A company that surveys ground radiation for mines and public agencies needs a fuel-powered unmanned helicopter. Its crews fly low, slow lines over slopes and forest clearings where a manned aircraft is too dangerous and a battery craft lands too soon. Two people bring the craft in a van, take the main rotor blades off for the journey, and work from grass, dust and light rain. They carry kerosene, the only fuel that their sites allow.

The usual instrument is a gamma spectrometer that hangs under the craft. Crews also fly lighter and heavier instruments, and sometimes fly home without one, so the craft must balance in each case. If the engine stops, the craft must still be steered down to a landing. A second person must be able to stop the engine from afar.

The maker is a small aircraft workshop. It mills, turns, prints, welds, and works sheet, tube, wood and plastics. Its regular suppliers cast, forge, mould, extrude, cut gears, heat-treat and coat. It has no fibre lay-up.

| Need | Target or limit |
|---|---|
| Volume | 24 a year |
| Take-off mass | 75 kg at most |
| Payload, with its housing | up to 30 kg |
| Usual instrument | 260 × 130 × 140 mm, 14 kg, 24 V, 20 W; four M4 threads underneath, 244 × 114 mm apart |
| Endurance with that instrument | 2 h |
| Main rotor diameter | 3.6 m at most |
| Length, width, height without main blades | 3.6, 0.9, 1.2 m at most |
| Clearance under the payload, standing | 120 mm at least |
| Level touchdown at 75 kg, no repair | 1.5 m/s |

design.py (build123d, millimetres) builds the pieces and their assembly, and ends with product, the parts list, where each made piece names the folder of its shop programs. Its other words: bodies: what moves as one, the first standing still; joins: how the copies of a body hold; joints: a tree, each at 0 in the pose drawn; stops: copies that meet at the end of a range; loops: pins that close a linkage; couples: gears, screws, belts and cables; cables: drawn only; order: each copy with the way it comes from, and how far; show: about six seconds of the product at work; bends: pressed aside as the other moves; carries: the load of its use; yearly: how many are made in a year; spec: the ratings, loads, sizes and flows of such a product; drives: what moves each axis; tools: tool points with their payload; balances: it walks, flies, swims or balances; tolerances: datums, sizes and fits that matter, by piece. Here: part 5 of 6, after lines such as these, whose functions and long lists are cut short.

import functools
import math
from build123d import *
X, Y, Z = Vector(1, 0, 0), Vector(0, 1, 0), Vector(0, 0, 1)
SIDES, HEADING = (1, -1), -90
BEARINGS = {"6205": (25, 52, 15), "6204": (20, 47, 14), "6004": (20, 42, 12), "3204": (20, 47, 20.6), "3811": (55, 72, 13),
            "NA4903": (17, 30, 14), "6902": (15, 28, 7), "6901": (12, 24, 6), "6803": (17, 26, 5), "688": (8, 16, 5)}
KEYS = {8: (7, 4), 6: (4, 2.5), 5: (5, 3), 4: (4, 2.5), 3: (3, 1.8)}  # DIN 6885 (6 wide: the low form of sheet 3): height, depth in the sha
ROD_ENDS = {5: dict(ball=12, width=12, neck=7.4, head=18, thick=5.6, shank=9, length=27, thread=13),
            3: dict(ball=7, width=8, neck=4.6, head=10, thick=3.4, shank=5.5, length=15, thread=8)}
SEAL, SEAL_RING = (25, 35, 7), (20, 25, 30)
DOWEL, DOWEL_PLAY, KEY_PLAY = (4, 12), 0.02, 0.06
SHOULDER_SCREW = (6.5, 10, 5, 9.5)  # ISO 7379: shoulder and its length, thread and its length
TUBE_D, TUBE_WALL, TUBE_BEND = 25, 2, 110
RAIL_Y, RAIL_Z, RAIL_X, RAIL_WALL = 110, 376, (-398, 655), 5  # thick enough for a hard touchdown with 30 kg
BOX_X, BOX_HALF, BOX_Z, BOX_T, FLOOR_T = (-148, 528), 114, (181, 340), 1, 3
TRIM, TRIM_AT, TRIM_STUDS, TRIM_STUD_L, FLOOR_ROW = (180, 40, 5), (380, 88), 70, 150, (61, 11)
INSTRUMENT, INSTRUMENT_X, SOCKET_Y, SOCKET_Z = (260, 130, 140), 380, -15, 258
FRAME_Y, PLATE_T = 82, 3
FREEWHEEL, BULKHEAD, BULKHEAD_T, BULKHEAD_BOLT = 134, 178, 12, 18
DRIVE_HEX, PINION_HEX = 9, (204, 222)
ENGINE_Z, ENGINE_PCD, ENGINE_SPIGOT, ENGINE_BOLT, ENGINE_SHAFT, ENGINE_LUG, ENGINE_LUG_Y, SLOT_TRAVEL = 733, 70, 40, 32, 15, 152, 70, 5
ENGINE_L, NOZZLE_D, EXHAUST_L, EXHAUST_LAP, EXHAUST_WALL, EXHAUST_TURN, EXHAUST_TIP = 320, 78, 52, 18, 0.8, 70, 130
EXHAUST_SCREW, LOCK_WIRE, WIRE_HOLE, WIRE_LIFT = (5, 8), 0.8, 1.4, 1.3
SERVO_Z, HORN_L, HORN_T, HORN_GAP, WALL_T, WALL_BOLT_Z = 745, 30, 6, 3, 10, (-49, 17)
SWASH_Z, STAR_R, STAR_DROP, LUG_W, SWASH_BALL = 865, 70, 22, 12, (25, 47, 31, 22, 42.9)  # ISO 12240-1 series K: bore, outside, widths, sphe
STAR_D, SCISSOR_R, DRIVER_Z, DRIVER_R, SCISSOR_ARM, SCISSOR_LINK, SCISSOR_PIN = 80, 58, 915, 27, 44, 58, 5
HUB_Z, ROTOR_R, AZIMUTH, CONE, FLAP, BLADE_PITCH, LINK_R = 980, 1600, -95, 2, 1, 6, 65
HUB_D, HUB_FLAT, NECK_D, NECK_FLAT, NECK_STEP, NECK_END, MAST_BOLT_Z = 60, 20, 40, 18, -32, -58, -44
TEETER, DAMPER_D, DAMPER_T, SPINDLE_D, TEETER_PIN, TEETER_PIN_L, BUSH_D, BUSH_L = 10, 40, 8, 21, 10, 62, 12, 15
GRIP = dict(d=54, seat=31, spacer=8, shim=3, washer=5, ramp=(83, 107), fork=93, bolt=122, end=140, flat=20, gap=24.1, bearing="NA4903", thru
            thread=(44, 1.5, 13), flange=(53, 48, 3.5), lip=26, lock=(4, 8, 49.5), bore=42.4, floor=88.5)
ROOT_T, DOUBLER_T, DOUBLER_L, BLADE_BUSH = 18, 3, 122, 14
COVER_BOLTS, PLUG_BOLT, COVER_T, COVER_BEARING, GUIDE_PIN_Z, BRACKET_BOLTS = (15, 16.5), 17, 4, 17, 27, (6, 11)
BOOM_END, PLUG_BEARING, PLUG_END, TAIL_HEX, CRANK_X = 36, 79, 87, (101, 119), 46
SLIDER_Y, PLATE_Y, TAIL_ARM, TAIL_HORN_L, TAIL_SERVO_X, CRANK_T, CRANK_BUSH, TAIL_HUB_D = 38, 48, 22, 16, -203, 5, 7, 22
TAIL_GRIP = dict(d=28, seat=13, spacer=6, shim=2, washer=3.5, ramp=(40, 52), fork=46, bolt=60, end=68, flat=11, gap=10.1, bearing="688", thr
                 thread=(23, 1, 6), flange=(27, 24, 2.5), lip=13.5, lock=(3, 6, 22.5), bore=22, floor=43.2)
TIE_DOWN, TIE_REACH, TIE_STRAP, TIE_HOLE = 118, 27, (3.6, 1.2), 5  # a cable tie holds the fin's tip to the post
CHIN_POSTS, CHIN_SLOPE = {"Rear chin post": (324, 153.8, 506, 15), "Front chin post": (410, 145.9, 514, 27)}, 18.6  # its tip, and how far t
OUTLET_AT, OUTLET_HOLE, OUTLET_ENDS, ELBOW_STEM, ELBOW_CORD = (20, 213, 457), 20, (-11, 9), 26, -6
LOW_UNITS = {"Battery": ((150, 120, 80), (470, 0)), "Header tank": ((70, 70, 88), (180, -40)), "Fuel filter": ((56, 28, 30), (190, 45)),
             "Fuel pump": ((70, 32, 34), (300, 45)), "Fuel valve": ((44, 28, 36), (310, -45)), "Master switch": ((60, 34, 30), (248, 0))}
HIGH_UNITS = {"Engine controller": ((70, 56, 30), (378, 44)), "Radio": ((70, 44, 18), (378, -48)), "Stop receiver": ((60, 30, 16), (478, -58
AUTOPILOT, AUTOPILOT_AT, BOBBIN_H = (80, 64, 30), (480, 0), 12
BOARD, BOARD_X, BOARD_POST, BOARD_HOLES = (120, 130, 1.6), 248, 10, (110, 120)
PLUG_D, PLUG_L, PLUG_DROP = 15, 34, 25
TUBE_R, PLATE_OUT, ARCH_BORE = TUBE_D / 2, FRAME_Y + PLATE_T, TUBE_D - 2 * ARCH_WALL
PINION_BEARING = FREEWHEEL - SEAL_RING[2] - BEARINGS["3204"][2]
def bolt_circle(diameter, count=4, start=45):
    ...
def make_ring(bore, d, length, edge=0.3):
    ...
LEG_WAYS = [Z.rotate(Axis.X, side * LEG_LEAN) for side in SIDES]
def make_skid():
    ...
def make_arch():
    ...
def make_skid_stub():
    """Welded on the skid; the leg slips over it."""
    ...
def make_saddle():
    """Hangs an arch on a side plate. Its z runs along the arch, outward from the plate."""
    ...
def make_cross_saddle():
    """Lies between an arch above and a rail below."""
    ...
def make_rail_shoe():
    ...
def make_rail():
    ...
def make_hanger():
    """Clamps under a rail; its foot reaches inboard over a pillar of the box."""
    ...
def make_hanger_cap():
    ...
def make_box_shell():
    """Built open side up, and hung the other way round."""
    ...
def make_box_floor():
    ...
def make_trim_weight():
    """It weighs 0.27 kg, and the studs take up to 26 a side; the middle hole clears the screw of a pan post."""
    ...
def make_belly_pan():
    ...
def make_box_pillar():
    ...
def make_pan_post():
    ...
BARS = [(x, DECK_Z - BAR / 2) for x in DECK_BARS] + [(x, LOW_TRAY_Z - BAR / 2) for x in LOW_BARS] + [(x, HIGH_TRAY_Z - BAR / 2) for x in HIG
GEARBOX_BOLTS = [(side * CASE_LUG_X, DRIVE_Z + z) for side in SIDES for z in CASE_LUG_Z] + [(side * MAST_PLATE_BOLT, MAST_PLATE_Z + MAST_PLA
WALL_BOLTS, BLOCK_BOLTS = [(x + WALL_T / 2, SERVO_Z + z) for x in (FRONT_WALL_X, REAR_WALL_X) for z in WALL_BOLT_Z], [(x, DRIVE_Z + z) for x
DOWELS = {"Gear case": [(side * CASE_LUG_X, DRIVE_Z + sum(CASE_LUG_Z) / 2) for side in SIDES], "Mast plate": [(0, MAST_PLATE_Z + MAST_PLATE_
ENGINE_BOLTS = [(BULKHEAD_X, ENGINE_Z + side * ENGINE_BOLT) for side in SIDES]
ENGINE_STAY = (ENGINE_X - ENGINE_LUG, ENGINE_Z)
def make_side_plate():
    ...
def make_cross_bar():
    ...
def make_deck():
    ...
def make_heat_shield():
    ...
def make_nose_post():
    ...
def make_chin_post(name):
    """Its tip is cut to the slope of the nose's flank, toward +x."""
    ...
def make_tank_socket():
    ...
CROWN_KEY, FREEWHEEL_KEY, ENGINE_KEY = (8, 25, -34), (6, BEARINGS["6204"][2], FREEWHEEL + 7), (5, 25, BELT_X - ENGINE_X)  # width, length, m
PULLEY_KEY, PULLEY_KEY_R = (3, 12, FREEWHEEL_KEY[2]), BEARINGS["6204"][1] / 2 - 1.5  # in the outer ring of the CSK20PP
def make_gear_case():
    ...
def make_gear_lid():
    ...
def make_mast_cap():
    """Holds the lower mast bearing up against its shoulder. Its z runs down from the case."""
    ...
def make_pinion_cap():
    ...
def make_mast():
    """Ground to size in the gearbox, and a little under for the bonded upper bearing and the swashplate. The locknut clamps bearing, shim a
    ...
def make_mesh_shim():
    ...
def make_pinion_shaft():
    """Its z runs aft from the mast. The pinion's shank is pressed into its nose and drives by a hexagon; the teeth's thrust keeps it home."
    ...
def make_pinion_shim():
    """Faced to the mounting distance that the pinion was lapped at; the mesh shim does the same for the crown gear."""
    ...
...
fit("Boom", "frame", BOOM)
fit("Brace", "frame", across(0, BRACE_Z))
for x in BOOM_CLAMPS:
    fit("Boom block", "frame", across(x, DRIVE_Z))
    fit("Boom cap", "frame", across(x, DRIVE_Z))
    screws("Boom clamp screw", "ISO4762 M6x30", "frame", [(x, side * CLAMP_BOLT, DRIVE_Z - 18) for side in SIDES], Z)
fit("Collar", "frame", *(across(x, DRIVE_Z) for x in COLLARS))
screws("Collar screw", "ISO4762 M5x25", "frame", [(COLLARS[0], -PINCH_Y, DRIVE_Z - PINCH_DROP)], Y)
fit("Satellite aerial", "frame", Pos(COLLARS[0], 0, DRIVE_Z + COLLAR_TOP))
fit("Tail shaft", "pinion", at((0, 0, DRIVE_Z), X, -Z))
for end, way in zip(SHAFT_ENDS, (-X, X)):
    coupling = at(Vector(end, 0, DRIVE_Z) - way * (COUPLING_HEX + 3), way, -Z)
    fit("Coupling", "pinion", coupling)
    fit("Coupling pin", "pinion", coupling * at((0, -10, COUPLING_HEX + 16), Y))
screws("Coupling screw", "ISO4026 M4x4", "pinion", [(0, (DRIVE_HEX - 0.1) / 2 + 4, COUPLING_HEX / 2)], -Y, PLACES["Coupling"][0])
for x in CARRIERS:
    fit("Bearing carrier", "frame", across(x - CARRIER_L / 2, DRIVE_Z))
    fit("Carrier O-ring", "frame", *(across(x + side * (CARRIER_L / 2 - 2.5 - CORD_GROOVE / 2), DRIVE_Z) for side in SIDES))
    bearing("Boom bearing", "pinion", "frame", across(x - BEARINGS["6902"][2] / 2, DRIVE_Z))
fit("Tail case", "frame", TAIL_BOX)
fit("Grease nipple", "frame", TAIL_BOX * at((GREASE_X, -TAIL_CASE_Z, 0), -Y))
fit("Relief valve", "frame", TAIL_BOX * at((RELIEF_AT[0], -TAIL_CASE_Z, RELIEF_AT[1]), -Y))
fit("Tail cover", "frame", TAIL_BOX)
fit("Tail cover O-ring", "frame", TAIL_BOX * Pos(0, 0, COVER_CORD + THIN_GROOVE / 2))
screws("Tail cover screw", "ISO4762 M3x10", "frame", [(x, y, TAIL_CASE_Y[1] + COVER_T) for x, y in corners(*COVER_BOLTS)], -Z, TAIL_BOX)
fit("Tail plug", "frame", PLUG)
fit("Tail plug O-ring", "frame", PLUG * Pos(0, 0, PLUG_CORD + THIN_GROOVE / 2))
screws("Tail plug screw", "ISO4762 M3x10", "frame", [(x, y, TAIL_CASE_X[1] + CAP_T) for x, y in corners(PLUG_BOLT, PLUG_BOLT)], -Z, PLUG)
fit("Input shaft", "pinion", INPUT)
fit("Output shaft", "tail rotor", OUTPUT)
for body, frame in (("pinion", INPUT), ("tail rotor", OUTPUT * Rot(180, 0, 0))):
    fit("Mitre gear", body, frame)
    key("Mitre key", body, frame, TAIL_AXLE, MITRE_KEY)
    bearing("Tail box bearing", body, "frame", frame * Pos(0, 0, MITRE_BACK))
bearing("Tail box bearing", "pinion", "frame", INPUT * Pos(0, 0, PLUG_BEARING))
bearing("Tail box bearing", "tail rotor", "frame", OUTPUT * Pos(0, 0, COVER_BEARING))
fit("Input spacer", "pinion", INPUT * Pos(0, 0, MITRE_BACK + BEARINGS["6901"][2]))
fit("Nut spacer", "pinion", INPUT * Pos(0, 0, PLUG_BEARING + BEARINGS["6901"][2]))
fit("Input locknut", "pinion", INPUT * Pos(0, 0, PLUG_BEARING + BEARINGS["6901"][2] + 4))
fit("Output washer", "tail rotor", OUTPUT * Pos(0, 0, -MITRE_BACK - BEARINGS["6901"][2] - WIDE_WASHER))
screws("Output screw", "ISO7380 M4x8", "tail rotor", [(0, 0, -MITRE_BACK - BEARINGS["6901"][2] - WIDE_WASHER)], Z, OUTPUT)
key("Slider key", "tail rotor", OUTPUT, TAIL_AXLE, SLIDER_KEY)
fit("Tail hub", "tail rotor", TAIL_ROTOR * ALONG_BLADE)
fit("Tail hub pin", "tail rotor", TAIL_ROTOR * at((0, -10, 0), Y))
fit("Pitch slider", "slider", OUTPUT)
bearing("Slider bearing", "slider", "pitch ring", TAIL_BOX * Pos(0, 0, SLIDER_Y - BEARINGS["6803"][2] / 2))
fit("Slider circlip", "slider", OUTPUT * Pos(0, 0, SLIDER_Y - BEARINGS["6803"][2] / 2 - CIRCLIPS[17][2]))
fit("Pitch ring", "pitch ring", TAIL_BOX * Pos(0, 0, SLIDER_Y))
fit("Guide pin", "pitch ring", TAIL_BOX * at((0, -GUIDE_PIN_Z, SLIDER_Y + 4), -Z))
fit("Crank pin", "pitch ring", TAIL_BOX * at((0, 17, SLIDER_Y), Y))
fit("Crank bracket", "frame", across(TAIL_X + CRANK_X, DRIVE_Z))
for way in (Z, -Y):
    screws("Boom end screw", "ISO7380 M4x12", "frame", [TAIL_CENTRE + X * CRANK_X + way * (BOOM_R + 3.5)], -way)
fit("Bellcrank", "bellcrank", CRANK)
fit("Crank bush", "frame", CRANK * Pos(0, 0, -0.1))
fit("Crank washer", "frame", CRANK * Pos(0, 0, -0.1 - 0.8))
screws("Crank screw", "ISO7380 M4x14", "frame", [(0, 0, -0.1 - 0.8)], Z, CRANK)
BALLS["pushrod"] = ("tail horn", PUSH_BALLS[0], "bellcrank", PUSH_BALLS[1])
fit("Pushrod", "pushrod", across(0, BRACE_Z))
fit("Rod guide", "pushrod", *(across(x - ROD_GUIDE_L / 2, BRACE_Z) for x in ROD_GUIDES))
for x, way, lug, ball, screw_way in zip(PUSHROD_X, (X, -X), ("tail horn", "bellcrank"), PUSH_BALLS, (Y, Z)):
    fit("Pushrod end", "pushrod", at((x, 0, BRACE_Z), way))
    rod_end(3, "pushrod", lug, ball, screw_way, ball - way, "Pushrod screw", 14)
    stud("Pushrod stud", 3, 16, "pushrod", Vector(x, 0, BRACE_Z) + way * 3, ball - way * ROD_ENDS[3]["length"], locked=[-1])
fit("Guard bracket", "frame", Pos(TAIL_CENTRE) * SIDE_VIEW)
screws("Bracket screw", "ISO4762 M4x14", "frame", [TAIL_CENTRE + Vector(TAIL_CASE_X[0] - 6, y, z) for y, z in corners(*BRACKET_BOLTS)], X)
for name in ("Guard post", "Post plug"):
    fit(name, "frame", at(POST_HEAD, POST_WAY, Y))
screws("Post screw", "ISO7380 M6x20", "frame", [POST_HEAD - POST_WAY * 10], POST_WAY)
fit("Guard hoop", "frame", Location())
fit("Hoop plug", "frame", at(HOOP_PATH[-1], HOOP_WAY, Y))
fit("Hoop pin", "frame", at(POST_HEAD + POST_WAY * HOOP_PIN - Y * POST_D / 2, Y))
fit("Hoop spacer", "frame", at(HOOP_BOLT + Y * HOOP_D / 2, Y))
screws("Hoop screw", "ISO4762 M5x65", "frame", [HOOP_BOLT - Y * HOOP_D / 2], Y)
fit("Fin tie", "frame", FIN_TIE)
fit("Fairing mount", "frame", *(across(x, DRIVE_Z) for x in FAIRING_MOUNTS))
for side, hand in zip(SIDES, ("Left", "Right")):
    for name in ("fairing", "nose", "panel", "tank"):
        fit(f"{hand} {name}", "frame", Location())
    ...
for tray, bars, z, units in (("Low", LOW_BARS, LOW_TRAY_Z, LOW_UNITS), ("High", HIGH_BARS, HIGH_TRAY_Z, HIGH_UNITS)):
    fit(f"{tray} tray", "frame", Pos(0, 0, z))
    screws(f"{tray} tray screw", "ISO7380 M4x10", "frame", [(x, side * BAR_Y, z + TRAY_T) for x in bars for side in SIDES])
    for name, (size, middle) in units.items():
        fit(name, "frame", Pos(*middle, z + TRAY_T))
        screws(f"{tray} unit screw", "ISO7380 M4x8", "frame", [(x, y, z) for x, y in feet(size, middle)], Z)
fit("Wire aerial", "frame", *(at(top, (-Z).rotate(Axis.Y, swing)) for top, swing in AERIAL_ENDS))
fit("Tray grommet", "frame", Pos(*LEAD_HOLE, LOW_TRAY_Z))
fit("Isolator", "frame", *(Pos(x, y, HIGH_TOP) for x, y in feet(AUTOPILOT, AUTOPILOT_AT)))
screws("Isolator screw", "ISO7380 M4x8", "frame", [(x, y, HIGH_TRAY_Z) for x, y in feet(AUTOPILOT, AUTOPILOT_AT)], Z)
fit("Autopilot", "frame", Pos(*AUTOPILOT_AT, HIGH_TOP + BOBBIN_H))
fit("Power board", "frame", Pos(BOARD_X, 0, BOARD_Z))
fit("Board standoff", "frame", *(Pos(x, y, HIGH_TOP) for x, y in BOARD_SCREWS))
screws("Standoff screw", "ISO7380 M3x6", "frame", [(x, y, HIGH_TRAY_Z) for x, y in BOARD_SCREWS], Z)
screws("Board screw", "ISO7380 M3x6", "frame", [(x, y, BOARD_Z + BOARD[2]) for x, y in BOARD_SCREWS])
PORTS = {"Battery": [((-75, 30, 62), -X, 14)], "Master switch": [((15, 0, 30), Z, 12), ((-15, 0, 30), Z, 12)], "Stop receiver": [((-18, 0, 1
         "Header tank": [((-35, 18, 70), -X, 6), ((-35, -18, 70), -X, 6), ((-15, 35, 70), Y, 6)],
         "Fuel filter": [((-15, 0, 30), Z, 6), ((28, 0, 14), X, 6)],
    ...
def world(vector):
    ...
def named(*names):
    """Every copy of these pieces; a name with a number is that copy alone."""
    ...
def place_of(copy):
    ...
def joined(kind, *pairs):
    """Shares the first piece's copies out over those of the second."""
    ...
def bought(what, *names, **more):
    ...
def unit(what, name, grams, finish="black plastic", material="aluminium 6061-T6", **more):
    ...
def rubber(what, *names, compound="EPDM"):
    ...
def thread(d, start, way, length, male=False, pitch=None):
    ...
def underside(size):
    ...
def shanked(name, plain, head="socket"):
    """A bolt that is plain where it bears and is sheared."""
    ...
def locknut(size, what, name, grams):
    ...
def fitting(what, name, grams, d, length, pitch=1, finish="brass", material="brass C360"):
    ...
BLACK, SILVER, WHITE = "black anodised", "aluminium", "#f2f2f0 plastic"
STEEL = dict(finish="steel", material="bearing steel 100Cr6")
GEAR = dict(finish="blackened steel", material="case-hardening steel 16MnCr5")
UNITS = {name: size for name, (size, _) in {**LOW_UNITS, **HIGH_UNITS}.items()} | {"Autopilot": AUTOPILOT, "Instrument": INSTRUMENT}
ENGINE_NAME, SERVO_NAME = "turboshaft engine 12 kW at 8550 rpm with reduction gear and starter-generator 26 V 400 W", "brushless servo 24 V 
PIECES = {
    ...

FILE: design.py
    **bought("self-lubricating plastic spherical bearing 25x47x31, series K", "Swash ball", "Swash socket", grams=20, finish="black plastic", material="acetal (POM)"),
    **bought("sprag freewheel CSK20PP, 50 N m", "Freewheel", grams=120, **STEEL),
    **bought("rod end M5 with high-misalignment ball", "Rod end M5", grams=11, threads=[thread(5, (ROD_ENDS[5]["length"], 0, 0), -X, ROD_ENDS[5]["thread"])], **STEEL),
    **bought("rod end M5 with high-misalignment ball", "Rod end ball M5", grams=5, **STEEL),
    **bought("rod end M3 with high-misalignment ball", "Rod end M3", grams=3, threads=[thread(3, (ROD_ENDS[3]["length"], 0, 0), -X, ROD_ENDS[3]["thread"])], **STEEL),
    **bought("rod end M3 with high-misalignment ball", "Rod end ball M3", grams=1, **STEEL),
    **bought("crown gear of a case-hardened and lapped bevel set, module 2, 72 teeth", "Crown gear", **GEAR), **bought("pinion with ground shank, of a case-hardened and lapped bevel set, module 2, 16 teeth", "Pinion", **GEAR),
    **bought("hardened mitre gear, module 1.5, 20 teeth", "Mitre gear", **GEAR),
    **{name: {"bought": f"parallel key DIN 6885 {'B' if name == 'Freewheel key' else 'A'} {w}x{KEYS[w][0]}x{length}", "finish": "steel", "material": "steel C45"}
       for name, (w, length, _) in (("Crown key", CROWN_KEY), ("Freewheel key", FREEWHEEL_KEY), ("Pulley key", PULLEY_KEY), ("Engine key", ENGINE_KEY),
                                    ("Mitre key", MITRE_KEY), ("Slider key", SLIDER_KEY))},
    **{name: {"bought": what, "finish": "blackened steel", "material": "spring steel", "flexible": True}
       for name, what in (("Star circlip", "spiral circlip without lugs, for a DIN 472 groove 72x2.5"), ("Ring circlip", "spiral circlip without lugs, for a DIN 471 groove 55x2"),
                          ("Ball circlip", "circlip DIN 472 47x1.75"), ("Slider circlip", "circlip DIN 471 17x1"))},
    **locknut(25, "self-locking bearing nut GUK 25x1.5", "Mast locknut", 42), **locknut(20, "self-locking bearing nut GUK 20x1", "Pinion locknut", 28), **locknut(12, "self-locking bearing nut GUK 12x1", "Input locknut", 10),
    **bought("hardened dowel ISO 8734 4x28", "Guide pin", **STEEL), **bought("hardened dowel ISO 8734 4x24", "Crank pin", **STEEL),
    **bought("centre-grooved pin ISO 8742 5x22", "Scissor pin", finish="steel", material="stainless steel 303"),
    **bought("spring pin ISO 8752 3x20", "Coupling pin", "Tail hub pin", "Hoop pin", finish="blackened steel", material="spring steel"),
    **shanked("Blade bolt", 2 * GRIP["flat"] + 1), **shanked("Tail blade bolt", 2 * TAIL_GRIP["flat"] + 1), **shanked("Mast bolt", 2 * NECK_FLAT), **shanked("Root bolt", ROOT_T + 2 * DOUBLER_T - 1, "button head"),
    **bought("drilled-head socket screw M{}x{} A4".format(*EXHAUST_SCREW), "Exhaust screw", finish="stainless steel", material="stainless steel 316",
             threads=[thread(EXHAUST_SCREW[0], (0, 0, 0), -Z, EXHAUST_SCREW[1], True)]),
    **bought(f"stainless lock wire {LOCK_WIRE}", "Lock wire", finish="stainless steel", material="stainless steel 304", flexible=True),
    **bought("shoulder screw ISO 7379 {}x{}, M{}".format(*SHOULDER_SCREW), "Bulkhead screw", finish="blackened steel", material="alloy steel 42CrMo4",
             threads=[thread(SHOULDER_SCREW[2], (0, 0, -SHOULDER_SCREW[1]), -Z, SHOULDER_SCREW[3], True)]),
    **bought("wide washer 4.3x15x1.2", "Horn washer", "Output washer", finish="zinc steel", material="mild steel S235"),
    **bought("ISO7089 M10", "Pulley washer", "Blade washer"), **bought("ISO7089 M4", "Crank washer"), **bought("ISO7089 M8", "Mast washer", "Teeter washer"), **bought("ISO7089 M6", "Tail blade washer"),
    **bought("ISO7089 M5", "Slot washer"), **bought("ISO2338 4x12", "Frame dowel"),
    **bought("ORING 148x2", "Lid O-ring"), **bought("ORING 48x2", "Mast cap O-ring"), **bought("ORING 43x2", "Pinion cap O-ring"), **bought("ORING 38x2", "Carrier O-ring"),
    **bought("ORING 33x1.5", "Tail cover O-ring"), **bought("ORING 31x1.5", "Tail plug O-ring"),
    **rubber("shaft seal 25x35x7", "Shaft seal", compound="FKM"), **rubber("flat seal 42x60x1.2", "Filler seal", compound="NBR"), **rubber("O-ring 7.5x1.5", "Outlet seal", compound="FKM"),
    **rubber("toothed belt 640-8M-30", "Belt", compound="CR"),
    **rubber("rubber washer 3x9x1.5", "Fairing washer", "Chin washer"), **rubber("rubber washer 4x14x3.5", "Nose buffer", "Nose washer"), **rubber("rubber bush 17.5x24x14", "Tank bush", compound="NBR"),
    **rubber("grommet 15 for a 22 hole in 1 mm", "Grommet"), **rubber("grommet 14 for a 22 hole in 2 mm", "Tray grommet"), **rubber("grommet 14 for a 22 hole in 3 mm", "Hose grommet", compound="NBR"),
    **unit("stand-off cable clip M4 for 4 to 9 mm", "Cable clip", 2, material="PA6", threads=[thread(4, (0, 0, 0), Z, 8)]),
    **bought("cable tie {}x{}, UV-proof".format(*TIE_STRAP), "Fin tie", finish="black plastic", material="PA6", flexible=True),
    **unit("sleeve dipole aerial on a coaxial lead", "Wire aerial", 3, material="TPE"),
    **unit("right-angle push-pull plug 24 V 4 A", "Payload plug", 18, material="PA6"),
    **bought("ribbed plug for tube 25x2", "Skid plug", finish="black plastic", material="TPE"),
    **bought("ribbed plug for tube 25x5", "Rail plug", finish="black plastic", material="TPE"),
    **unit(ENGINE_NAME, "Engine", 3900, "stainless steel", "stainless steel 304",
           threads=[*(thread(6, (x, y, 0), -Z, 12) for x, y in bolt_circle(ENGINE_PCD)), *(thread(5, (side * ENGINE_LUG_Y, 0, -ENGINE_LUG), -side * X, 12) for side in SIDES),
                    *(thread(EXHAUST_SCREW[0], way * NOZZLE_D / 2 + Z * (EXHAUST_LAP / 2 - ENGINE_L), -way, 7) for way in EXHAUST_WAYS)]),
    **unit(ENGINE_NAME, "Engine shaft", 200, "steel", "alloy steel 42CrMo4", threads=[thread(10, (0, 0, ENGINE_TIP), -Z, 17, True)]),
    **unit(SERVO_NAME, "Servo", 290, BLACK), **unit(SERVO_NAME, "Servo output", 15, "steel", "alloy steel 42CrMo4", threads=[thread(4, (0, 0, HORN_GAP + HORN_T - 0.2), -Z, 9)]),
    **{name: unit(what, name, grams, finish, material, threads=underside(UNITS[name]))[name] for name, what, grams, finish, material in (
        ("Battery", "lithium battery 24 V 10 Ah 30 A with protection circuit and thermistor", 1600, "#27476e plastic", "ABS V0"),
        ("Master switch", "battery master switch 50 A with removable key and fused charging socket", 95, "black plastic", "PA6-GF30"),
        ("Stop receiver", "remote stop receiver 24 V 1 W with built-in aerial and fail-safe relay contact", 40, "#d8a800 plastic", "ABS"),
        ("Header tank", "header tank 0.35 l with air trap", 110, "#e8e4d8 plastic", "HDPE"), ("Fuel filter", "fuel filter 25 micron", 45, SILVER, "aluminium 6061-T6"),
        ("Fuel pump", "gear fuel pump 24 V 30 W", 170, BLACK, "aluminium 6061-T6"), ("Fuel valve", "solenoid fuel valve 24 V 4 W, shut without current", 90, BLACK, "aluminium 6061-T6"),
        ("Engine controller", "turbine controller 24 V with starter, generator, pump and valve drivers", 160, BLACK, "aluminium 6061-T6"), ("Radio", "data radio 5 V 4 W", 80, SILVER, "aluminium 6061-T6"),
        ("Autopilot", "autopilot 5 V 3 W with gyros, accelerometers, barometer and satellite receiver", 190, "#b3261e paint", "aluminium 6061-T6"))},
    **unit("gamma-ray survey spectrometer with 2 l crystal and recorder, 24 V 20 W", "Instrument", 14000, "dark grey paint", threads=underside(INSTRUMENT)),  # the payload
    **unit("rubber isolator 12x12 M4", "Isolator", 5, "black rubber", "rubber NR", threads=[thread(4, (0, 0, 0), Z, 7), thread(4, (0, 0, BOBBIN_H), Z, 6, True)]),
    **unit("hexagon spacer M3x10, tapped through", "Board standoff", 2, "brass", "brass C360", threads=[thread(3, (0, 0, 0), Z, BOARD_POST)]),
    **unit("vented filler cap M48x2 with seal", "Filler cap", 55, SILVER, threads=[thread(48, (0, 0, 0), Z, 14, pitch=2)]),
    **fitting("Hall speed pickup M8x1 with sealing nut, 5 V", "Speed pickup", 22, 8, 12, finish="stainless steel", material="stainless steel 303"), **fitting("breather M8x1 with O-ring", "Breather", 8, 8, 8),
    **fitting("magnetic drain plug M8x1 with O-ring", "Drain plug", 8, 8, 8), **fitting("level plug M8x1 with O-ring", "Level plug", 7, 8, 8),
    **fitting("grease nipple DIN 71412 A M6", "Grease nipple", 3, 6, 5.5, finish="zinc steel", material="free-cutting steel 11SMnPb30"),
    **fitting("grease relief valve M6, opens at 0.1 bar", "Relief valve", 3, 6, 5.5, finish="zinc steel", material="free-cutting steel 11SMnPb30"),
    **unit("bulkhead elbow M10x1 with self-sealing quick coupling for 6 mm hose", "Hose elbow", 26, "brass", "brass C360", threads=[thread(10, (0, 0, -ELBOW_STEM), Z, 10, True, 1)]),
    **unit("self-locking back nut M10x1", "Outlet nut", 4, "brass", "brass C360", threads=[thread(10, (0, 0, 0), Z, 5, pitch=1)]),
    **fitting("satellite helix aerial with three-axis compass, 5 V, M5 stud", "Satellite aerial", 24, 5, 6, 0.8, "dark grey plastic", "ASA"),
    **unit("sealed toggle switch with locking lever 28 V 5 A, M6 bush", "Stop switch", 6, material="PA6", threads=[thread(6, (0, 0, 5), -Z, 8, True)])}

# Screws without a lock nut or lock wire are set in threadlocker. The main gearbox holds 0.2 l of oil, filled at the breather up to the level plug; the tail box is a third full
# with 10 g of gear grease, topped up at its nipple; and each grip's thrust bearing is packed with grease. None of these is listed
# The nose halves are glued over a strip inside their seam; the strip is left out
# The slots at the corners of box shell and belly pan are closed with sealant over tape inside; both are left out
JOINS = [
    *joined("press", *((f"{name} {ring} ring", seat) for name, *seats in (("Pinion bearing", "Pinion shaft", "Gear case"), ("Swash bearing", "Swash ring", "Swash star"), ("Grip bearing", "Spindle", "Grip cartridge"),
                                                                          ("Tail grip bearing", "Tail hub", "Tail grip cartridge")) for ring, seat in zip(("inner", "outer"), seats)),
            ("Mast bearing inner ring-1", "Mast"), ("Mast bearing outer ring-1", "Gear case"), ("Bulkhead bearing inner ring", "Pinion shaft"), ("Seal ring", "Pinion shaft"), ("Pinion", "Pinion shaft"),
            *((f"Tail box bearing inner ring-{k}", shaft) for k, shaft in enumerate(("Input shaft", "Output shaft") * 2, 1)),
            ("Swash socket", "Swash ring"), ("Shaft seal-1", "Gear lid"), ("Shaft seal-2", "Pinion cap"), ("Teeter bush", "Hub"), ("Teeter pin", "Spindle"),
            ("Scissor pin-1", "Scissor driver"), ("Scissor pin-2", "Scissor link-1"), ("Scissor pin-3", "Rear servo wall"), ("Scissor pin-4", "Scissor link-2"),
            ("Coupling pin", "Coupling"), ("Tail hub pin", "Tail hub"), ("Hoop pin", "Guard post"), ("Guide pin", "Pitch ring"), ("Crank pin", "Pitch ring"),
            *((dowel, housing) for dowel, housing in zip(named("Frame dowel"), [name for name, spots in DOWELS.items() for _ in spots] * 2)), ("Tank bush", "Tank socket"), ("Payload plug", "Instrument"),
            ("Skid plug", "Skid"), ("Rail plug", "Rail"), ("Damper", "Hub"), ("Carrier O-ring", "Bearing carrier"), ("Carrier O-ring", "Boom")),

    *joined("glue", ("Mast bearing inner ring-2", "Mast"), ("Mast bearing outer ring-2", "Mast plate"), ("Bulkhead bearing outer ring", "Bulkhead"), ("Freewheel", "Big pulley"), ("Pulley bearing", "Big pulley"),
            ("Boom bearing inner ring", "Tail shaft"), ("Boom bearing outer ring", "Bearing carrier"), ("Slider bearing inner ring", "Pitch slider"), ("Slider bearing outer ring", "Pitch ring"),
            *((f"Tail box bearing outer ring-{k}", seat) for k, seat in enumerate(("Tail plug", "Tail case", "Tail plug", "Tail cover"), 1)), ("Pulley key", "Freewheel"), ("Slider key", "Output shaft"),
            ("Blade underside", "Main blade"), *((name, half) for name in ("Nose weight", "Blade bush") for half in ("Main blade", "Blade underside")),
            *zip(named("Root doubler"), (f"{half}-{k}" for k in (1, 2) for half in ("Main blade", "Blade underside"))), ("Tail doubler", "Tail blade"), ("Tail blade bush", "Tail blade"),
            ("Coupling", "Tail shaft"), ("Pushrod end", "Pushrod"), ("Rod guide", "Pushrod"),
            ("Post plug", "Guard post"), ("Hoop plug", "Guard hoop"), ("Fairing mount", "Boom"), ("Left nose", "Right nose")),
    *joined("weld", ("Skid stub", "Skid"), ("Exhaust tip", "Exhaust"), *((f"Tank lug-{k + 1}", ("Left tank", "Right tank")[k // 4]) for k in range(8)),
            *((f"{name}-{k}", tank) for name in ("Filler boss", "Outlet boss") for k, tank in ((1, "Left tank"), (2, "Right tank")))),
    *joined("linked", ("Exhaust screw", "Lock wire")), *joined("tie", ("Fin tie", "Guard post")),
    *joined("clamp", ("Collar", "Boom"), ("Collar", "Brace"), ("Scissor driver", "Mast"))]

# Axes: collective and cyclic pitch come from the three swashplate servos together: collective -3 to +14 degrees, with 8 of cyclic at either end.
# The tail servo gives -12 to +23. The joints between servo and blade have no range of their own: their links bound them.
HORN_SWING, TAIL_SWING, SERVO_TORQUE = 42, 20, 7
ROTOR_TORQUE = (110, 120)  # what belt, gears and tail rotor leave of 12 kW at 950 rpm, and with the free turbine drawn down by a tenth


def joint(name, kind, on, moves, point, axis, **more):
    return {"name": name, "type": kind, "on": on, "moves": moves, "at": world(point), "axis": world(axis), **more}


JOINTS = [joint("rotor", "hinge", "frame", "rotor", ROTOR.position, Z), joint("pinion", "hinge", "frame", "pinion", PINION.position - X * PINION_BEARING, -X),
          joint("engine", "hinge", "frame", "engine shaft", ENGINE.position, -X), joint("tail rotor", "hinge", "frame", "tail rotor", TAIL_CENTRE, -Y),
          joint("teeter", "hinge", "rotor", "spindle", ROTOR.position, way_of(ROTOR, Y), range=[FLAP - TEETER, FLAP + TEETER], holds_by=["Damper-1", "Spindle-1"]),
          *(joint(f"pitch {k}", "hinge", "spindle", f"grip {k}", spot(grip, GRIP["seat"], 0, 0), way_of(grip, X)) for k, grip in enumerate(GRIPS, 1)),
          *(joint(f"tail pitch {k}", "hinge", "tail rotor", f"tail grip {k}", spot(grip, TAIL_GRIP["seat"], 0, 0), way_of(grip, X)) for k, grip in enumerate(TAIL_GRIPS, 1)),
          *(joint(body.replace("horn", "servo"), "hinge", "frame", body, place.position, way_of(place, Z), range=[-swing, swing])
            for (body, place, _), swing in zip(SERVOS, (HORN_SWING,) * 3 + (TAIL_SWING,))),
          joint("swash lift", "slide", "rotor", "swash ball", SWASH.position, Z), joint("swash", "ball", "swash ball", "swash ring", SWASH.position, Z),
          joint("swash turn", "hinge", "swash ring", "swash star", spot(SWASH, 0, 0, -STAR_DROP), Z),
          *(joint(f"{name} scissor", "hinge", root, f"{name} scissor arm", pivot, axis) for name, (root, _, pivot, _, _, axis) in SCISSORS.items()),
          *(joint(f"{name} scissor knee", "hinge", f"{name} scissor arm", f"{name} scissor link", knee, axis) for name, (_, _, _, knee, _, axis) in SCISSORS.items()),
          joint("bellcrank", "hinge", "frame", "bellcrank", CRANK.position, Z), joint("pitch ring", "slide", "frame", "pitch ring", spot(TAIL_BOX, 0, -GUIDE_PIN_Z, SLIDER_Y), Y),
          joint("slider", "slide", "tail rotor", "slider", TAIL_CENTRE + Y * SLIDER_Y, Y),
          *(joint(link, "ball", first, link, a, (b - a).normalized()) for link, (first, a, _, b) in BALLS.items())]
LOOPS = [*({"type": "ball", "between": [link, second], "at": world(b), "axis": world((b - a).normalized())} for link, (_, a, second, b) in BALLS.items()),
         *({"type": "ball", "between": [f"{name} scissor link", lug], "at": world(ball), "axis": world((ball - knee).normalized())} for name, (_, lug, _, knee, ball, _) in SCISSORS.items()),
         {"type": "slot", "between": ["bellcrank", "pitch ring"], "at": world(spot(CRANK, -CRANK_X, 0, CRANK_T / 2)), "axis": world(Z), "along": world(X)},
         {"between": ["pitch ring", "slider"], "at": world(TAIL_CENTRE + Y * SLIDER_Y), "axis": world(Y)}]


# ---------------------------------------------------------------- order of assembly

def first(*copies):
    return [{"put": list(copies)}]


def together(way, travel, *copies):
    return [{"put": list(copies), "from": world(way), "travel": travel}]


def put(way, travel, *names):
    """A step for each name, with all its copies, from this side."""
    return [step for name in names for step in together(way, travel, *named(name))]


def own(copy, way):
    return way_of(place_of(copy), way)


def seat(way, travel, *names):
    """The same, with the way given in each copy's own coordinates. A name may be a list of copies."""
    out = []
    for name in names:
        sides = {}
        for copy in named(name) if isinstance(name, str) else name:
            sides.setdefault(tuple(round(v, 6) for v in own(copy, way)), []).append(copy)
        out += [step for side, some in sides.items() for step in together(side, travel, *some)]
    return out


def fasten(*names):
    """Screws and nuts come along their own axes."""
    kind = lambda name: FASTENERS[(name if isinstance(name, str) else name[0]).split("-")[0]]
    return [step for name in names for step in seat(Z, int(kind(name).partition("x")[2] or 12) + 8, name)]


def group(name, way, travel, *steps):
    """Built aside from these steps, and then put in."""
    return [{"group": name, "steps": [step for some in steps for step in some]}, *together(way, travel, f"@{name}")]


def threaded(copy):
    return [{"put": [copy], "in_place": "threaded"}]


def chain(lists):
    return [step for steps in lists for step in steps]


def share(name, k, parts=2):
    """The copies that belong to side, blade or servo k."""
    copies = named(name)
    return copies[(k - 1) * len(copies) // parts:k * len(copies) // parts]


def on_body(name, body):
    return [copy for copy in named(name) if copy in BODIES[body]]


def ring_pair(name, k, way, travel):
    return together(way, travel, f"{name} inner ring-{k}", f"{name} outer ring-{k}")


def screw_on(end):
    return together(own(end, -X), 20, end, end.replace("end", "end ball"))


def rod_group(link, size, name, way, travel):
    ends, locks = on_body(f"Rod end M{size}", link), on_body(f"Lock nut M{size}", link)
    return group(link, way, travel, first(*on_body(name, link)), *(put(own(end, -X), 40, nut) + screw_on(end) for end, nut in zip(ends, locks)))


def scissor_steps(k, name):
    link, out = f"{name} scissor link", own(f"Scissor link-{k}", X)
    return [*first(f"Scissor arm-{k}"), *put(own(f"Scissor arm-{k}", X), 30, f"Scissor link-{k}"), *seat(Z, 30, f"Scissor pin-{2 * k}"),
            *put(out, 30, f"Scissor stud-{k}", *on_body("Lock nut M5", link)), *screw_on(*on_body("Rod end M5", link))]


def servo_steps(k, horn):
    return seat(Z, 20, horn, f"Horn washer-{k}") + fasten(f"Horn screw-{k}", share("Servo screw", k, 4))


def wall_group(name, servos, *more):
    return group(name, Y, 200, first(f"{name}-1"), *(together(own(f"Servo-{k}", Z), 70, f"Servo-{k}", f"Servo output-{k}") + servo_steps(k, f"Servo horn-{k}") for k in servos), *more)


def plate_steps(k):
    """A side plate with what stands out from it; k is 1 on the left."""
    here = lambda name: [copy for copy in named(name) if place_of(copy).position.Y * SIDES[k - 1] > 0]
    return [*first(f"Side plate-{3 - k}"), *seat(Z, 20, *map(here, ("Tank socket", "Nose post", *CHIN_POSTS, "Saddle", "Hose grommet", "Cable clip"))), *seat(Z, 100, here("Socket screw")),
            *seat(Z, 20, here("Tank bush")), *fasten(*map(here, ("Socket nut", "Nose post screw", "Saddle screw", "Clip screw")))]


def in_plate(name, spots, side=-1):
    """The copies at these places of one side plate."""
    return [copy for copy in named(name) for x, z in spots if (place_of(copy).position - Vector(x, side * PLATE_OUT, z)).length < DOWEL[1] + 1 and abs(place_of(copy).position.Z - z) < 1]


def screwed(spots, name="Frame screw"):
    """Each unit is screwed to the right plate as soon as it stands on it."""
    return fasten(in_plate(name, spots))


def dowelled(housing):
    return seat(Z, 20, *(in_plate("Frame dowel", DOWELS[housing], side) for side in SIDES))


def blade_group(k, blade, bush, doubler, halves=(), bolts=()):
    return group(f"{blade} {k}", own(f"{blade}-{k}", X), 60, first(f"{blade}-{k}"), halves, seat(Z, 30, f"{bush}-{k}", f"{doubler}-{2 * k - 1}"), seat(-Z, 30, f"{doubler}-{2 * k}"), bolts)


def grip_steps(name, k, screw, *more):
    out = own(f"{name}-{k}", Z)
    return [*group(f"{name} cartridge {k}", out, 60, first(f"{name} cartridge-{k}"), ring_pair(f"{name} bearing", 2 * k - 1, out, 50), put(out, 50, f"{name} spacer-{k}", *more), ring_pair(f"{name} bearing", 2 * k, out, 50)),
            *put(out, 30, f"{name} shim-{k}"), *together(out, 30, f"{name} thrust cage-{k}", f"{name} thrust race-{k}"), *put(out, 30, f"{name} washer-{k}", f"{screw}-{k}"),
            *put(out, 70, f"{name}-{k}"), *fasten(f"{name} lock screw-{k}")]


def tank_group(k, hand):
    fittings = (share(name, k) for name in ("Filler boss", "Filler seal", "Filler neck", "Filler cap", "Tank lug"))
    outlet = group(f"outlet {k}", -Z, 30, first(f"Outlet boss-{k}"), group(f"elbow {k}", -Z, 35, first(f"Hose elbow-{k}"), put(Z, 30, f"Outlet seal-{k}")), put(Z, 15, f"Outlet nut-{k}"))
    return group(f"{hand} tank", Y * SIDES[k - 1], 60, first(f"{hand} tank-1"), seat(Z, 25, *fittings), outlet)


GEARBOX_STEPS = group(
    "gearbox", Y, 200, first("Gear case-1"), dowelled("Gear case"), put(X, 15, "Level plug"), ring_pair("Mast bearing", 1, -Z, 40),
    group("mast", Z, 120, first("Mast-1"), seat(X, 20, "Crown key"), put(-Z, 60, "Crown gear", "Mesh shim")), put(-Z, 30, "Mast locknut"),
    group("mast cap", -Z, 30, first("Mast cap-1"), put(Z, 12, "Mast cap O-ring"), put(-Z, 15, "Drain plug")), fasten("Mast cap screw"),
    group("pinion", -X, 80, first("Pinion shaft-1"), put(X, 10, "Pinion shim"), put(X, 40, "Pinion"), ring_pair("Pinion bearing", 1, -X, 150), put(-X, 130, "Seal ring")),
    group("pinion cap", -X, 130, first("Pinion cap-1"), put(X, 12, "Pinion cap O-ring"), put(-X, 15, "Shaft seal-2")), fasten("Pinion cap screw"),
    group("lid", Z, 400, first("Gear lid-1"), put(-Z, 12, "Lid O-ring"), put(Z, 60, "Shaft seal-1", "Breather", "Speed pickup")), put(Z, 20, "Pylon web"), fasten("Lid screw", "Web foot screw"), seat(X, 20, "Freewheel key"),
    group("pulley", -X, 100, first("Big pulley-1"), put(X, 40, "Pulley bearing"), group("freewheel", X, 40, first("Freewheel-1"), seat(X, 10, "Pulley key"))), put(-X, 100, "Shaft sleeve"),
    group("mast plate", Z, 200, first("Mast plate-1"), dowelled("Mast plate"), ring_pair("Mast bearing", 2, Z, 25)), fasten("Web top screw"))
# Belt and bulkhead go into the closed frame, as they do when the belt is changed
BELT_STEPS = [
    *threaded("Belt-1"), {"group": "bulkhead", "steps": first("Bulkhead-1") + ring_pair("Bulkhead bearing", 1, -X, 20)},
    {"put": ["@bulkhead"], "path": [world(-X * (PINION_HEX[1] - BULKHEAD + 2)), world(Y * 200)]}, *fasten("Bulkhead screw"), *put(-X, 40, "Pinion locknut")]
ENGINE_STEPS = [
    *group("engine", -X, 400, first("Engine-1", "Engine shaft-1"), put(X, 90, "Engine mount"), fasten("Engine screw"), put(X, 70, "Pulley flange-1"), seat(X, 20, "Engine key"),
           put(X, 70, "Small pulley"), group("exhaust", -X, 30, first("Exhaust-1"), seat(Z, 30, "Exhaust tip")), seat(Z, 20, "Exhaust screw"), threaded("Lock wire-1")),
    *seat(Z, 10, in_plate("Slot washer", ENGINE_BOLTS)), *screwed(ENGINE_BOLTS, "Tension screw"), *put(X, 25, "Pulley flange-2", "Pulley washer"), *fasten("Pulley nut")]
TRAY_STEPS = [
    *group("low tray", Y, 200, first("Low tray-1"), put(Z, 20, "Tray grommet", *LOW_UNITS), fasten("Low unit screw"), put(-Z, 20, "Cross bar-3", "Cross bar-4", "Cross bar-5"), fasten("Low tray screw")), *screwed(BARS[2:5]),
    *group("high tray", Y, 200, first("High tray-1"), put(Z, 20, *HIGH_UNITS), fasten("High unit screw"), group("autopilot", Z, 20, first("Autopilot-1"), put(-Z, 15, "Isolator")), fasten("Isolator screw"),
           put(Z, 20, "Board standoff"), fasten("Standoff screw"), put(Z, 20, "Power board"), fasten("Board screw"), put(-Z, 20, "Cross bar-6", "Cross bar-7"), fasten("High tray screw")), *screwed(BARS[5:7])]
FRAME_STEPS = [
    *plate_steps(2), *GEARBOX_STEPS, *screwed(GEARBOX_BOLTS), *put(Y, 200, "Boom block"), *screwed(BLOCK_BOLTS),
    *put(Y, 200, "Heat shield"), *fasten(share("Shield screw", 2), share("Shield nut", 2)),
    *group("jack bar", Y, 200, first("Cross bar-8"), fasten("Jack screw", "Jack nut")), *screwed(BARS[7:]), *ENGINE_STEPS, *wall_group("Front servo wall", [1]), *screwed(WALL_BOLTS[:2]),
    *wall_group("Rear servo wall", [2, 3], group("fixed scissor", Z, 40, scissor_steps(2, "fixed")), seat(Z, 30, "Scissor pin-3")), *screwed(WALL_BOLTS[2:]), *TRAY_STEPS,
    *put(Y, 200, "Cross bar-1", "Cross bar-2"), *screwed(BARS[:2], "Deck bar screw"), *group("left plate", Y, 60, plate_steps(1), put(-Y, 30, "Stop switch"), fasten("Switch nut")),
    *fasten(*(share(name, 1) for name in ("Frame screw", "Deck bar screw", "Shield screw", "Shield nut"))), *BELT_STEPS,
    *seat(Z, 10, in_plate("Slot washer", [*ENGINE_BOLTS, ENGINE_STAY], 1) + in_plate("Slot washer", [ENGINE_STAY])), *fasten(share("Tension screw", 1)), *put(Z, 80, "Stay spacer"), *fasten("Stay screw")]
# The output shaft takes both its bearings on the press, by their inner rings; case and cover then slide over the outer rings, with retaining compound
TAIL_BOX_STEPS = group(
    "tail box", -X, 120, first("Tail case-1"), put(Z, 12, "Grease nipple", "Relief valve"),
    group("output shaft", Y, 60, first("Output shaft-1"), ring_pair("Tail box bearing", 4, Y, 90), seat(X, 15, "Mitre key-2"), put(-Y, 30, "Mitre gear-2"),
          ring_pair("Tail box bearing", 2, -Y, 15), put(-Y, 15, "Output washer"), fasten("Output screw")),
    group("tail cover", Y, 90, first("Tail cover-1"), put(-Y, 10, "Tail cover O-ring")), fasten("Tail cover screw"), seat(X, 15, "Slider key"),
    group("tail plug", X, 40, first("Tail plug-1"), put(-X, 10, "Tail plug O-ring"), ring_pair("Tail box bearing", 3, -X, 70), put(-X, 70, "Input spacer"), ring_pair("Tail box bearing", 1, -X, 15),
          group("input shaft", -X, 110, first("Input shaft-1"), seat(X, 15, "Mitre key-1"), put(X, 115, "Mitre gear-1")), put(X, 40, "Nut spacer", "Input locknut")), fasten("Tail plug screw"))
PITCH_STEPS = [
    *group("slider", Y, 80, first("Pitch ring-1"), ring_pair("Slider bearing", 1, -Y, 15), put(Y, 25, "Pitch slider"), put(-Y, 15, "Slider circlip", "Guide pin"), put(-Z, 15, "Crank pin")),
    *group("bellcrank", -Z, 30, first("Bellcrank-1"), put(-Z, 15, "Crank bush")), *put(-Z, 15, "Crank washer"), *fasten("Crank screw"),
    *group("pushrod", X, 2000, first("Pushrod-1"), put(-X, 1550, *named("Rod guide")), seat(Z, 25, "Pushrod end"),
           *(put(own(end, -X), 25, bar, nut) + screw_on(end) for bar, nut, end in zip(*(on_body(name, "pushrod") for name in ("Pushrod stud", "Lock nut M3", "Rod end M3")))))]
BOOM_STEPS = [
    *group("boom", -X, 220, first("Boom-1"), put(-X, 1400, "Collar-1"), put(-X, 420, "Collar-2"), put(X, 1600, "Brace"), put(X, 130, "Boom cap-2", "Boom cap-1"), fasten("Collar screw"),
           put(Z, 15, "Satellite aerial"), put(-X, 200, "Fairing mount-2", "Fairing mount-1", "Crank bracket"),
           group("tail shaft", X, 1950, first("Tail shaft-1"),
                 *(group(f"carrier {k}", -X, 1450, first(f"Bearing carrier-{k}"), ring_pair("Boom bearing", k, X, 20), put(X, 10, f"Carrier O-ring-{2 * k - 1}"), put(-X, 10, f"Carrier O-ring-{2 * k}")) for k in (1, 2, 3)),
                 seat(-Z, 40, "Coupling"), seat(Z, 30, "Coupling pin")),
           TAIL_BOX_STEPS, fasten("Boom end screw"), PITCH_STEPS),
    *fasten("Boom clamp screw", "Coupling screw")]
TAIL_STEPS = [
    *group("tail servo", -Z, 100, first("Servo-4", "Servo output-4"), put(Y, 20, "Servo post"), servo_steps(4, "Tail horn")), *fasten("Servo post screw"),
    *fasten("Pushrod screw"),
    *group("guard post", -X, 30, first("Guard bracket-1"), group("post", POST_WAY, 30, first("Guard post-1"), put(-POST_WAY, 40, "Post plug")), fasten("Post screw")), *fasten("Bracket screw"),
    *put(Y, 110, "Left fairing"), *put(-Y, 60, "Right fairing"), *seat(Z, 10, "Fairing washer"), *fasten("Fairing screw"), *threaded("Fin tie-1"),
    *put(-Z, 20, "Wire aerial"), *put(-Y, 40, "Hoop spacer"), *group("hoop", POST_WAY, 60, first("Guard hoop-1"), seat(Z, 30, "Hoop plug")), *fasten("Hoop screw"), *seat(Z, 30, "Hoop pin"),
    *group("tail head", Y, 30, first("Tail hub-1"), *(grip_steps("Tail grip", k, "Tail grip screw") for k in (1, 2))), *seat(Z, 30, "Tail hub pin"),
    *chain(rod_group(f"tail link {k}", 3, "Tail stud", way_of(TAIL_ROTOR, Y) * SIDES[k - 1], 12) for k in (1, 2)), *fasten("Tail ball screw", "Slider screw"),
    *chain(blade_group(k, "Tail blade", "Tail blade bush", "Tail doubler") for k in (1, 2)), *fasten("Tail blade bolt"), *seat(Z, 20, "Tail blade washer"), *fasten("Tail blade nut")]
GEAR_STEPS = [
    *put(-Z, 40, "Arch", "Cross saddle"), *chain(group(f"rail {k}", -Z, 30, first(f"Rail-{k}"), seat(Z, 25, share("Rail plug", k))) for k in (1, 2)), *put(-Z, 20, "Rail shoe"), *fasten("Rail bolt"),
    *chain(group(f"skid {k}", -LEG_WAYS[k - 1], 100, first(f"Skid-{k}"), seat(Z, 30, share("Skid stub", k), share("Skid plug", k))) for k in (1, 2)), *fasten("Leg screw")]
BOX_STEPS = [
    *group("payload box", -Z, 60, first("Box floor-1"), put(Z, 20, "Trim weight", "Trim stud"), fasten("Trim stud nut"), put(Z, TRIM_STUD_L, "Trim nut"),
           put(Z, 20, "Box pillar", "Instrument"), fasten("Box floor screw", "Instrument screw"), put(-Z, 20, "Pan post"), fasten("Pan post screw"),
           put(-Z, 40, "Belly pan"), fasten("Pan screw"), group("box shell", Z, 170, first("Box shell-1"), put(X, 10, "Grommet")), put(X, 30, "Payload plug"), put(Z, 20, "Hanger"), fasten("Box top screw")),
    *put(Z, 18, "Hanger cap"), *fasten("Hanger screw")]

HEAD_STEPS = [
    *group("swashplate", Z, 240, first("Swash star-1"), ring_pair("Swash bearing", 1, Z, 30), put(Z, 15, "Star circlip"),
           group("swash ring", Z, 40, first("Swash ring-1"), together(Z, 40, "Swash ball-1", "Swash socket-1"), put(Z, 15, "Ball circlip")), put(-Z, 15, "Ring circlip"),
           *(rod_group(f"{name} rod", 5, "Servo stud", -Z, 30) for name in ("front", "left", "right")), fasten("Star screw"),
           *(rod_group(f"pitch link {k}", 5, "Pitch stud", Z, 30) for k in (1, 2)), fasten("Ring screw")),
    {"put": ["Horn ball screw-1"], "path": [world(-X * 35), world(Y * 150)]}, *fasten(*named("Horn ball screw")[1:], "Scissor screw-2"),
    *group("turning scissor", Z, 100, scissor_steps(1, "turning"), put(own("Scissor arm-1", -X), 30, "Scissor driver"), seat(Z, 30, "Scissor pin-1")), *fasten("Driver screw", "Scissor screw-1"),
    *put(Z, 140, "Deck"), *fasten("Deck screw"),
    *group("head", Z, 60, first("Hub-1"), seat(Z, 30, "Teeter bush"), seat(Z, 120, "Spindle"), seat(-Z, 85, "Teeter pin"), seat(Z, 20, "Teeter washer"), fasten("Teeter nut"),
           seat(Z, 70, "Damper", "Damper retainer"), fasten("Retainer screw"), *(grip_steps("Grip", k, "Spindle bolt", f"Grip sleeve-{k}") for k in (1, 2))),
    *fasten("Mast bolt"), *seat(Z, 20, "Mast washer"), *fasten("Mast nut"), *seat(Y, 30, "Pitch horn"), *fasten("Pitch horn screw", "Pitch ball screw")]
SHELL_STEPS = [
    *put(Y, 80, "Left panel"), *put(-Y, 80, "Right panel"), *tank_group(1, "Left"), *tank_group(2, "Right"), *fasten("Tank lock screw"),
    *seat(Z, 10, "Nose buffer"), *group("nose", X, 400, first("Left nose-1"), put(-Y, 20, "Right nose")), *seat(Z, 10, "Nose washer", "Chin washer"), *fasten("Nose screw", "Chin screw")]
BLADE_STEPS = [
    *chain(blade_group(k, "Main blade", "Blade bush", "Root doubler", seat(-Z, 30, f"Nose weight-{k}", f"Blade underside-{k}"), fasten(share("Root bolt", k), share("Root nut", k))) for k in (1, 2)),
    *fasten("Blade bolt"), *seat(Z, 25, "Blade washer"), *fasten("Blade nut")]
ORDER = FRAME_STEPS + BOOM_STEPS + TAIL_STEPS + GEAR_STEPS + BOX_STEPS + HEAD_STEPS + SHELL_STEPS + BLADE_STEPS


# ---------------------------------------------------------------- assembly

def copies(name, piece=None):
    """The piece in each of its places; without one, the fastener of that name."""
    if piece is None:
        standard, size = FASTENERS[name].split(" M")
        piece = (make_screw if "x" in size else make_nut)(standard, *map(int, size.split("x")))
    return [Rot(0, 0, HEADING) * place * piece for place in PLACES[name]]


if __name__ == "__main__":
    assembly = Compound(children=[
        *copies("Side plate", make_side_plate()),  # Side plate
        *copies("Cross bar", make_cross_bar()),  # Cross bar
        *copies("Frame screw"),  # Frame screw
        *copies("Deck bar screw"),  # Deck bar screw
        *copies("Bulkhead screw", make_shoulder_screw()),  # Bulkhead screw
        *copies("Deck", make_deck()),  # Deck
        *copies("Deck screw"),  # Deck screw
        *copies("Heat shield", make_heat_shield()),  # Heat shield
        *copies("Shield screw"),  # Shield screw
        *copies("Stop switch", make_switch()),  # Stop switch
        *copies("Switch nut"),  # Switch nut
        *copies("Shield nut"),  # Shield nut
        *copies("Tank socket", make_tank_socket()),  # Tank socket
        *copies("Socket screw"),  # Socket screw
        *copies("Socket nut"),  # Socket nut
        *copies("Nose post", make_nose_post()),  # Nose post
        *copies("Nose post screw"),  # Nose post screw
        *copies("Hose grommet", make_grommet(PLATE_T)),  # Hose grommet
        *copies("Frame dowel", make_pin(*DOWEL)),  # Frame dowel
        *copies("Rear chin post", make_chin_post("Rear chin post")),  # Rear chin post
        *copies("Front chin post", make_chin_post("Front chin post")),  # Front chin post
        *copies("Cable clip", make_cable_clip()),  # Cable clip
        *copies("Clip screw"),  # Clip screw
        *copies("Arch", make_arch()),  # Arch
        *copies("Skid", make_skid()),  # Skid
        *copies("Skid plug", make_tube_plug(TUBE_D, TUBE_WALL)),  # Skid plug
        *copies("Rail", make_rail()),  # Rail
        *copies("Rail plug", make_tube_plug(TUBE_D, RAIL_WALL)),  # Rail plug
        *copies("Saddle screw"),  # Saddle screw
        *copies("Skid stub", make_skid_stub()),  # Skid stub
        *copies("Leg screw"),  # Leg screw
        *copies("Saddle", make_saddle()),  # Saddle
        *copies("Cross saddle", make_cross_saddle()),  # Cross saddle
        *copies("Rail shoe", make_rail_shoe()),  # Rail shoe
        *copies("Rail bolt"),  # Rail bolt
        *copies("Hanger", make_hanger()),  # Hanger
        *copies("Hanger cap", make_hanger_cap()),  # Hanger cap
        *copies("Hanger screw"),  # Hanger screw
        *copies("Box shell", make_box_shell()),  # Box shell
        *copies("Box floor", make_box_floor()),  # Box floor
        *copies("Box pillar", make_box_pillar()),  # Box pillar
        *copies("Box top screw"),  # Box top screw
        *copies("Box floor screw"),  # Box floor screw
        *copies("Belly pan", make_belly_pan()),  # Belly pan
        *copies("Pan post", make_pan_post()),  # Pan post
        *copies("Pan post screw"),  # Pan post screw
        *copies("Pan screw"),  # Pan screw
        *copies("Instrument", make_unit(UNITS["Instrument"], PORTS["Instrument"])),  # Instrument
        *copies("Grommet", make_grommet(BOX_T, PLUG_D)),  # Grommet
        *copies("Payload plug", make_payload_plug()),  # Payload plug
        *copies("Instrument screw"),  # Instrument screw
        *copies("Trim weight", make_trim_weight()),  # Trim weight
        *copies("Trim stud"),  # Trim stud
        *copies("Trim stud nut"),  # Trim stud nut
        *copies("Trim nut"),  # Trim nut
        *copies("Gear case", make_gear_case()),  # Gear case
        *copies("Gear lid", make_gear_lid()),  # Gear lid
        *copies("Lid O-ring", make_o_ring(148)),  # Lid O-ring
        *copies("Lid screw"),  # Lid screw
        *copies("Pylon web", make_pylon_web()),  # Pylon web
        *copies("Web foot screw"),  # Web foot screw
        *copies("Web top screw"),  # Web top screw
        *copies("Shaft seal", make_ring(*SEAL)),  # Shaft seal
        *copies("Speed pickup", make_fitting((8, 0), (13, 4), (8, 26), start=-46)),  # Speed pickup
        *copies("Breather", make_fitting((8, 0), (12, 10), start=-8, bore=2)),  # Breather
        *copies("Mast cap", make_mast_cap()),  # Mast cap
        *copies("Mast cap O-ring", make_o_ring(48)),  # Mast cap O-ring
        *copies("Drain plug", make_fitting((8, 0), (13, 5), start=-8)),  # Drain plug
        *copies("Level plug", make_fitting((8, 0), (13, 5), start=-8)),  # Level plug
        *copies("Pinion cap", make_pinion_cap()),  # Pinion cap
        *copies("Pinion cap O-ring", make_o_ring(43)),  # Pinion cap O-ring
        *copies("Mast cap screw"),  # Mast cap screw
        *copies("Pinion cap screw"),  # Pinion cap screw
        *copies("Mast", make_mast()),  # Mast
        *copies("Crown gear", make_crown_gear()),  # Crown gear
        *copies("Crown key", make_key(*CROWN_KEY)),  # Crown key
        *copies("Mesh shim", make_mesh_shim()),  # Mesh shim
        *copies("Mast locknut", make_locknut(25)),  # Mast locknut
        *copies("Mast bearing inner ring", make_race("6205", outer=False)),  # Mast bearing inner ring
        *copies("Mast bearing outer ring", make_race("6205", outer=True)),  # Mast bearing outer ring
        *copies("Mast plate", make_mast_plate()),  # Mast plate
        *copies("Pinion shaft", make_pinion_shaft()),  # Pinion shaft
        *copies("Pinion", make_pinion()),  # Pinion
        *copies("Pinion shim", make_pinion_shim()),  # Pinion shim
        *copies("Pinion bearing inner ring", make_race("3204", outer=False, edge=1)),  # Pinion bearing inner ring
        *copies("Pinion bearing outer ring", make_race("3204", outer=True)),  # Pinion bearing outer ring
        *copies("Seal ring", make_ring(*SEAL_RING)),  # Seal ring
        *copies("Freewheel key", make_key(*FREEWHEEL_KEY, square=True)),  # Freewheel key
        *copies("Freewheel", make_freewheel()),  # Freewheel
        *copies("Pulley key", make_key(*PULLEY_KEY)),  # Pulley key
        *copies("Pulley bearing", make_ring(*BEARINGS["6204"])),  # Pulley bearing
        *copies("Big pulley", make_big_pulley()),  # Big pulley
        *copies("Shaft sleeve", make_shaft_sleeve()),  # Shaft sleeve
        *copies("Bulkhead bearing inner ring", make_race("6004", outer=False)),  # Bulkhead bearing inner ring
        *copies("Bulkhead bearing outer ring", make_race("6004", outer=True)),  # Bulkhead bearing outer ring
        *copies("Bulkhead", make_bulkhead()),  # Bulkhead
        *copies("Pinion locknut", make_locknut(20)),  # Pinion locknut
        *copies("Engine", make_engine()),  # Engine
        *copies("Engine shaft", make_engine_shaft()),  # Engine shaft
        *copies("Engine mount", make_engine_mount()),  # Engine mount
        *copies("Engine screw"),  # Engine screw
        *copies("Tension screw"),  # Tension screw
        *copies("Slot washer", make_ring(5.3, 10, 1, 0)),  # Slot washer
        *copies("Jack screw"),  # Jack screw
        *copies("Jack nut"),  # Jack nut
        *copies("Stay screw"),  # Stay screw
        *copies("Stay spacer", make_stay_spacer()),  # Stay spacer
        *copies("Exhaust", make_exhaust()),  # Exhaust
        *copies("Exhaust tip", make_exhaust_tip()),  # Exhaust tip
        *copies("Exhaust screw", make_drilled_screw()),  # Exhaust screw
        *copies("Lock wire", make_lock_wire()),  # Lock wire
        *copies("Engine key", make_key(*ENGINE_KEY)),  # Engine key
        *copies("Small pulley", make_small_pulley()),  # Small pulley
        *copies("Pulley flange", make_pulley_flange()),  # Pulley flange
        *copies("Pulley washer", make_ring(10.5, 20, 2, 0)),  # Pulley washer
        *copies("Pulley nut"),  # Pulley nut
        *copies("Belt", make_belt()),  # Belt
        *copies("Rear servo wall", make_rear_servo_wall()),  # Rear servo wall
        *copies("Front servo wall", make_front_servo_wall()),  # Front servo wall
        *copies("Servo", make_servo()),  # Servo
        *copies("Servo output", make_servo_output()),  # Servo output
        *copies("Servo horn", make_servo_horn()),  # Servo horn
        *copies("Horn washer", make_ring(4.3, 15, WIDE_WASHER, 0)),  # Horn washer
        *copies("Horn screw"),  # Horn screw
        *copies("Servo screw"),  # Servo screw
        *copies("Tail horn", make_tail_horn()),  # Tail horn
        *copies("Servo post", make_servo_post()),  # Servo post
        *copies("Servo post screw"),  # Servo post screw
        *copies("Swash ball", make_swash_ball()),  # Swash ball
        *copies("Swash socket", make_swash_socket()),  # Swash socket
        *copies("Ball circlip", make_circlip(47)),  # Ball circlip
        *copies("Swash star", make_swash_star()),  # Swash star
        *copies("Swash bearing inner ring", make_race("3811", outer=False)),  # Swash bearing inner ring
        *copies("Swash bearing outer ring", make_race("3811", outer=True)),  # Swash bearing outer ring
        *copies("Star circlip", make_circlip(72)),  # Star circlip
        *copies("Swash ring", make_swash_ring()),  # Swash ring
        *copies("Ring circlip", make_circlip(55)),  # Ring circlip
        *copies("Rod end M5", make_rod_end(5)),  # Rod end M5
        *copies("Rod end ball M5", make_rod_ball(5)),  # Rod end ball M5
        *copies("Horn ball screw"),  # Horn ball screw
        *copies("Star screw"),  # Star screw
        *copies("Servo stud"),  # Servo stud
        *copies("Lock nut M5"),  # Lock nut M5
        *copies("Scissor driver", make_scissor_driver()),  # Scissor driver
        *copies("Driver screw"),  # Driver screw
        *copies("Scissor arm", make_scissor_arm()),  # Scissor arm
        *copies("Scissor link", make_scissor_link()),  # Scissor link
        *copies("Scissor pin", make_pin(SCISSOR_PIN, 22)),  # Scissor pin
        *copies("Scissor screw"),  # Scissor screw
        *copies("Scissor stud"),  # Scissor stud
        *copies("Hub", make_hub()),  # Hub
        *copies("Mast bolt"),  # Mast bolt
        *copies("Mast washer", make_ring(8.4, 16, 1.6, 0)),  # Mast washer
        *copies("Mast nut"),  # Mast nut
        *copies("Spindle", make_spindle()),  # Spindle
        *copies("Teeter pin", make_teeter_pin()),  # Teeter pin
        *copies("Teeter washer", make_ring(8.4, 16, 1.6, 0)),  # Teeter washer
        *copies("Teeter nut"),  # Teeter nut
        *copies("Teeter bush", make_ring(TEETER_PIN + 0.04, BUSH_D, BUSH_L)),  # Teeter bush
        *copies("Damper", make_damper()),  # Damper
        *copies("Damper retainer", make_damper_retainer()),  # Damper retainer
        *copies("Retainer screw"),  # Retainer screw
        *copies("Grip", make_grip()),  # Grip
        *copies("Grip cartridge", make_grip_cartridge()),  # Grip cartridge
        *copies("Grip lock screw"),  # Grip lock screw
        *copies("Grip bearing inner ring", make_race(GRIP["bearing"], outer=False)),  # Grip bearing inner ring
        *copies("Grip bearing outer ring", make_race(GRIP["bearing"], outer=True)),  # Grip bearing outer ring
        *copies("Grip spacer", make_grip_spacer()),  # Grip spacer
        *copies("Grip sleeve", make_grip_sleeve()),  # Grip sleeve
        *copies("Grip shim", make_grip_shim()),  # Grip shim
        *copies("Grip thrust cage", make_thrust_race(GRIP["thrust"], housing=True)),  # Grip thrust cage
        *copies("Grip thrust race", make_thrust_race(GRIP["thrust"], housing=False)),  # Grip thrust race
        *copies("Grip washer", make_end_washer()),  # Grip washer
        *copies("Spindle bolt"),  # Spindle bolt
        *copies("Pitch horn", make_pitch_horn()),  # Pitch horn
        *copies("Pitch horn screw"),  # Pitch horn screw
        *copies("Main blade", make_main_blade()),  # Main blade
        *copies("Blade underside", make_blade_underside()),  # Blade underside
        *copies("Nose weight", make_nose_weight()),  # Nose weight
        *copies("Root doubler", make_root_doubler()),  # Root doubler
        *copies("Blade bush", make_blade_bush()),  # Blade bush
        *copies("Root bolt"),  # Root bolt
        *copies("Root nut"),  # Root nut
        *copies("Blade bolt"),  # Blade bolt
        *copies("Blade washer", make_ring(10.5, 20, 2, 0)),  # Blade washer
        *copies("Blade nut"),  # Blade nut
        *copies("Pitch ball screw"),  # Pitch ball screw
        *copies("Ring screw"),  # Ring screw
        *copies("Pitch stud"),  # Pitch stud
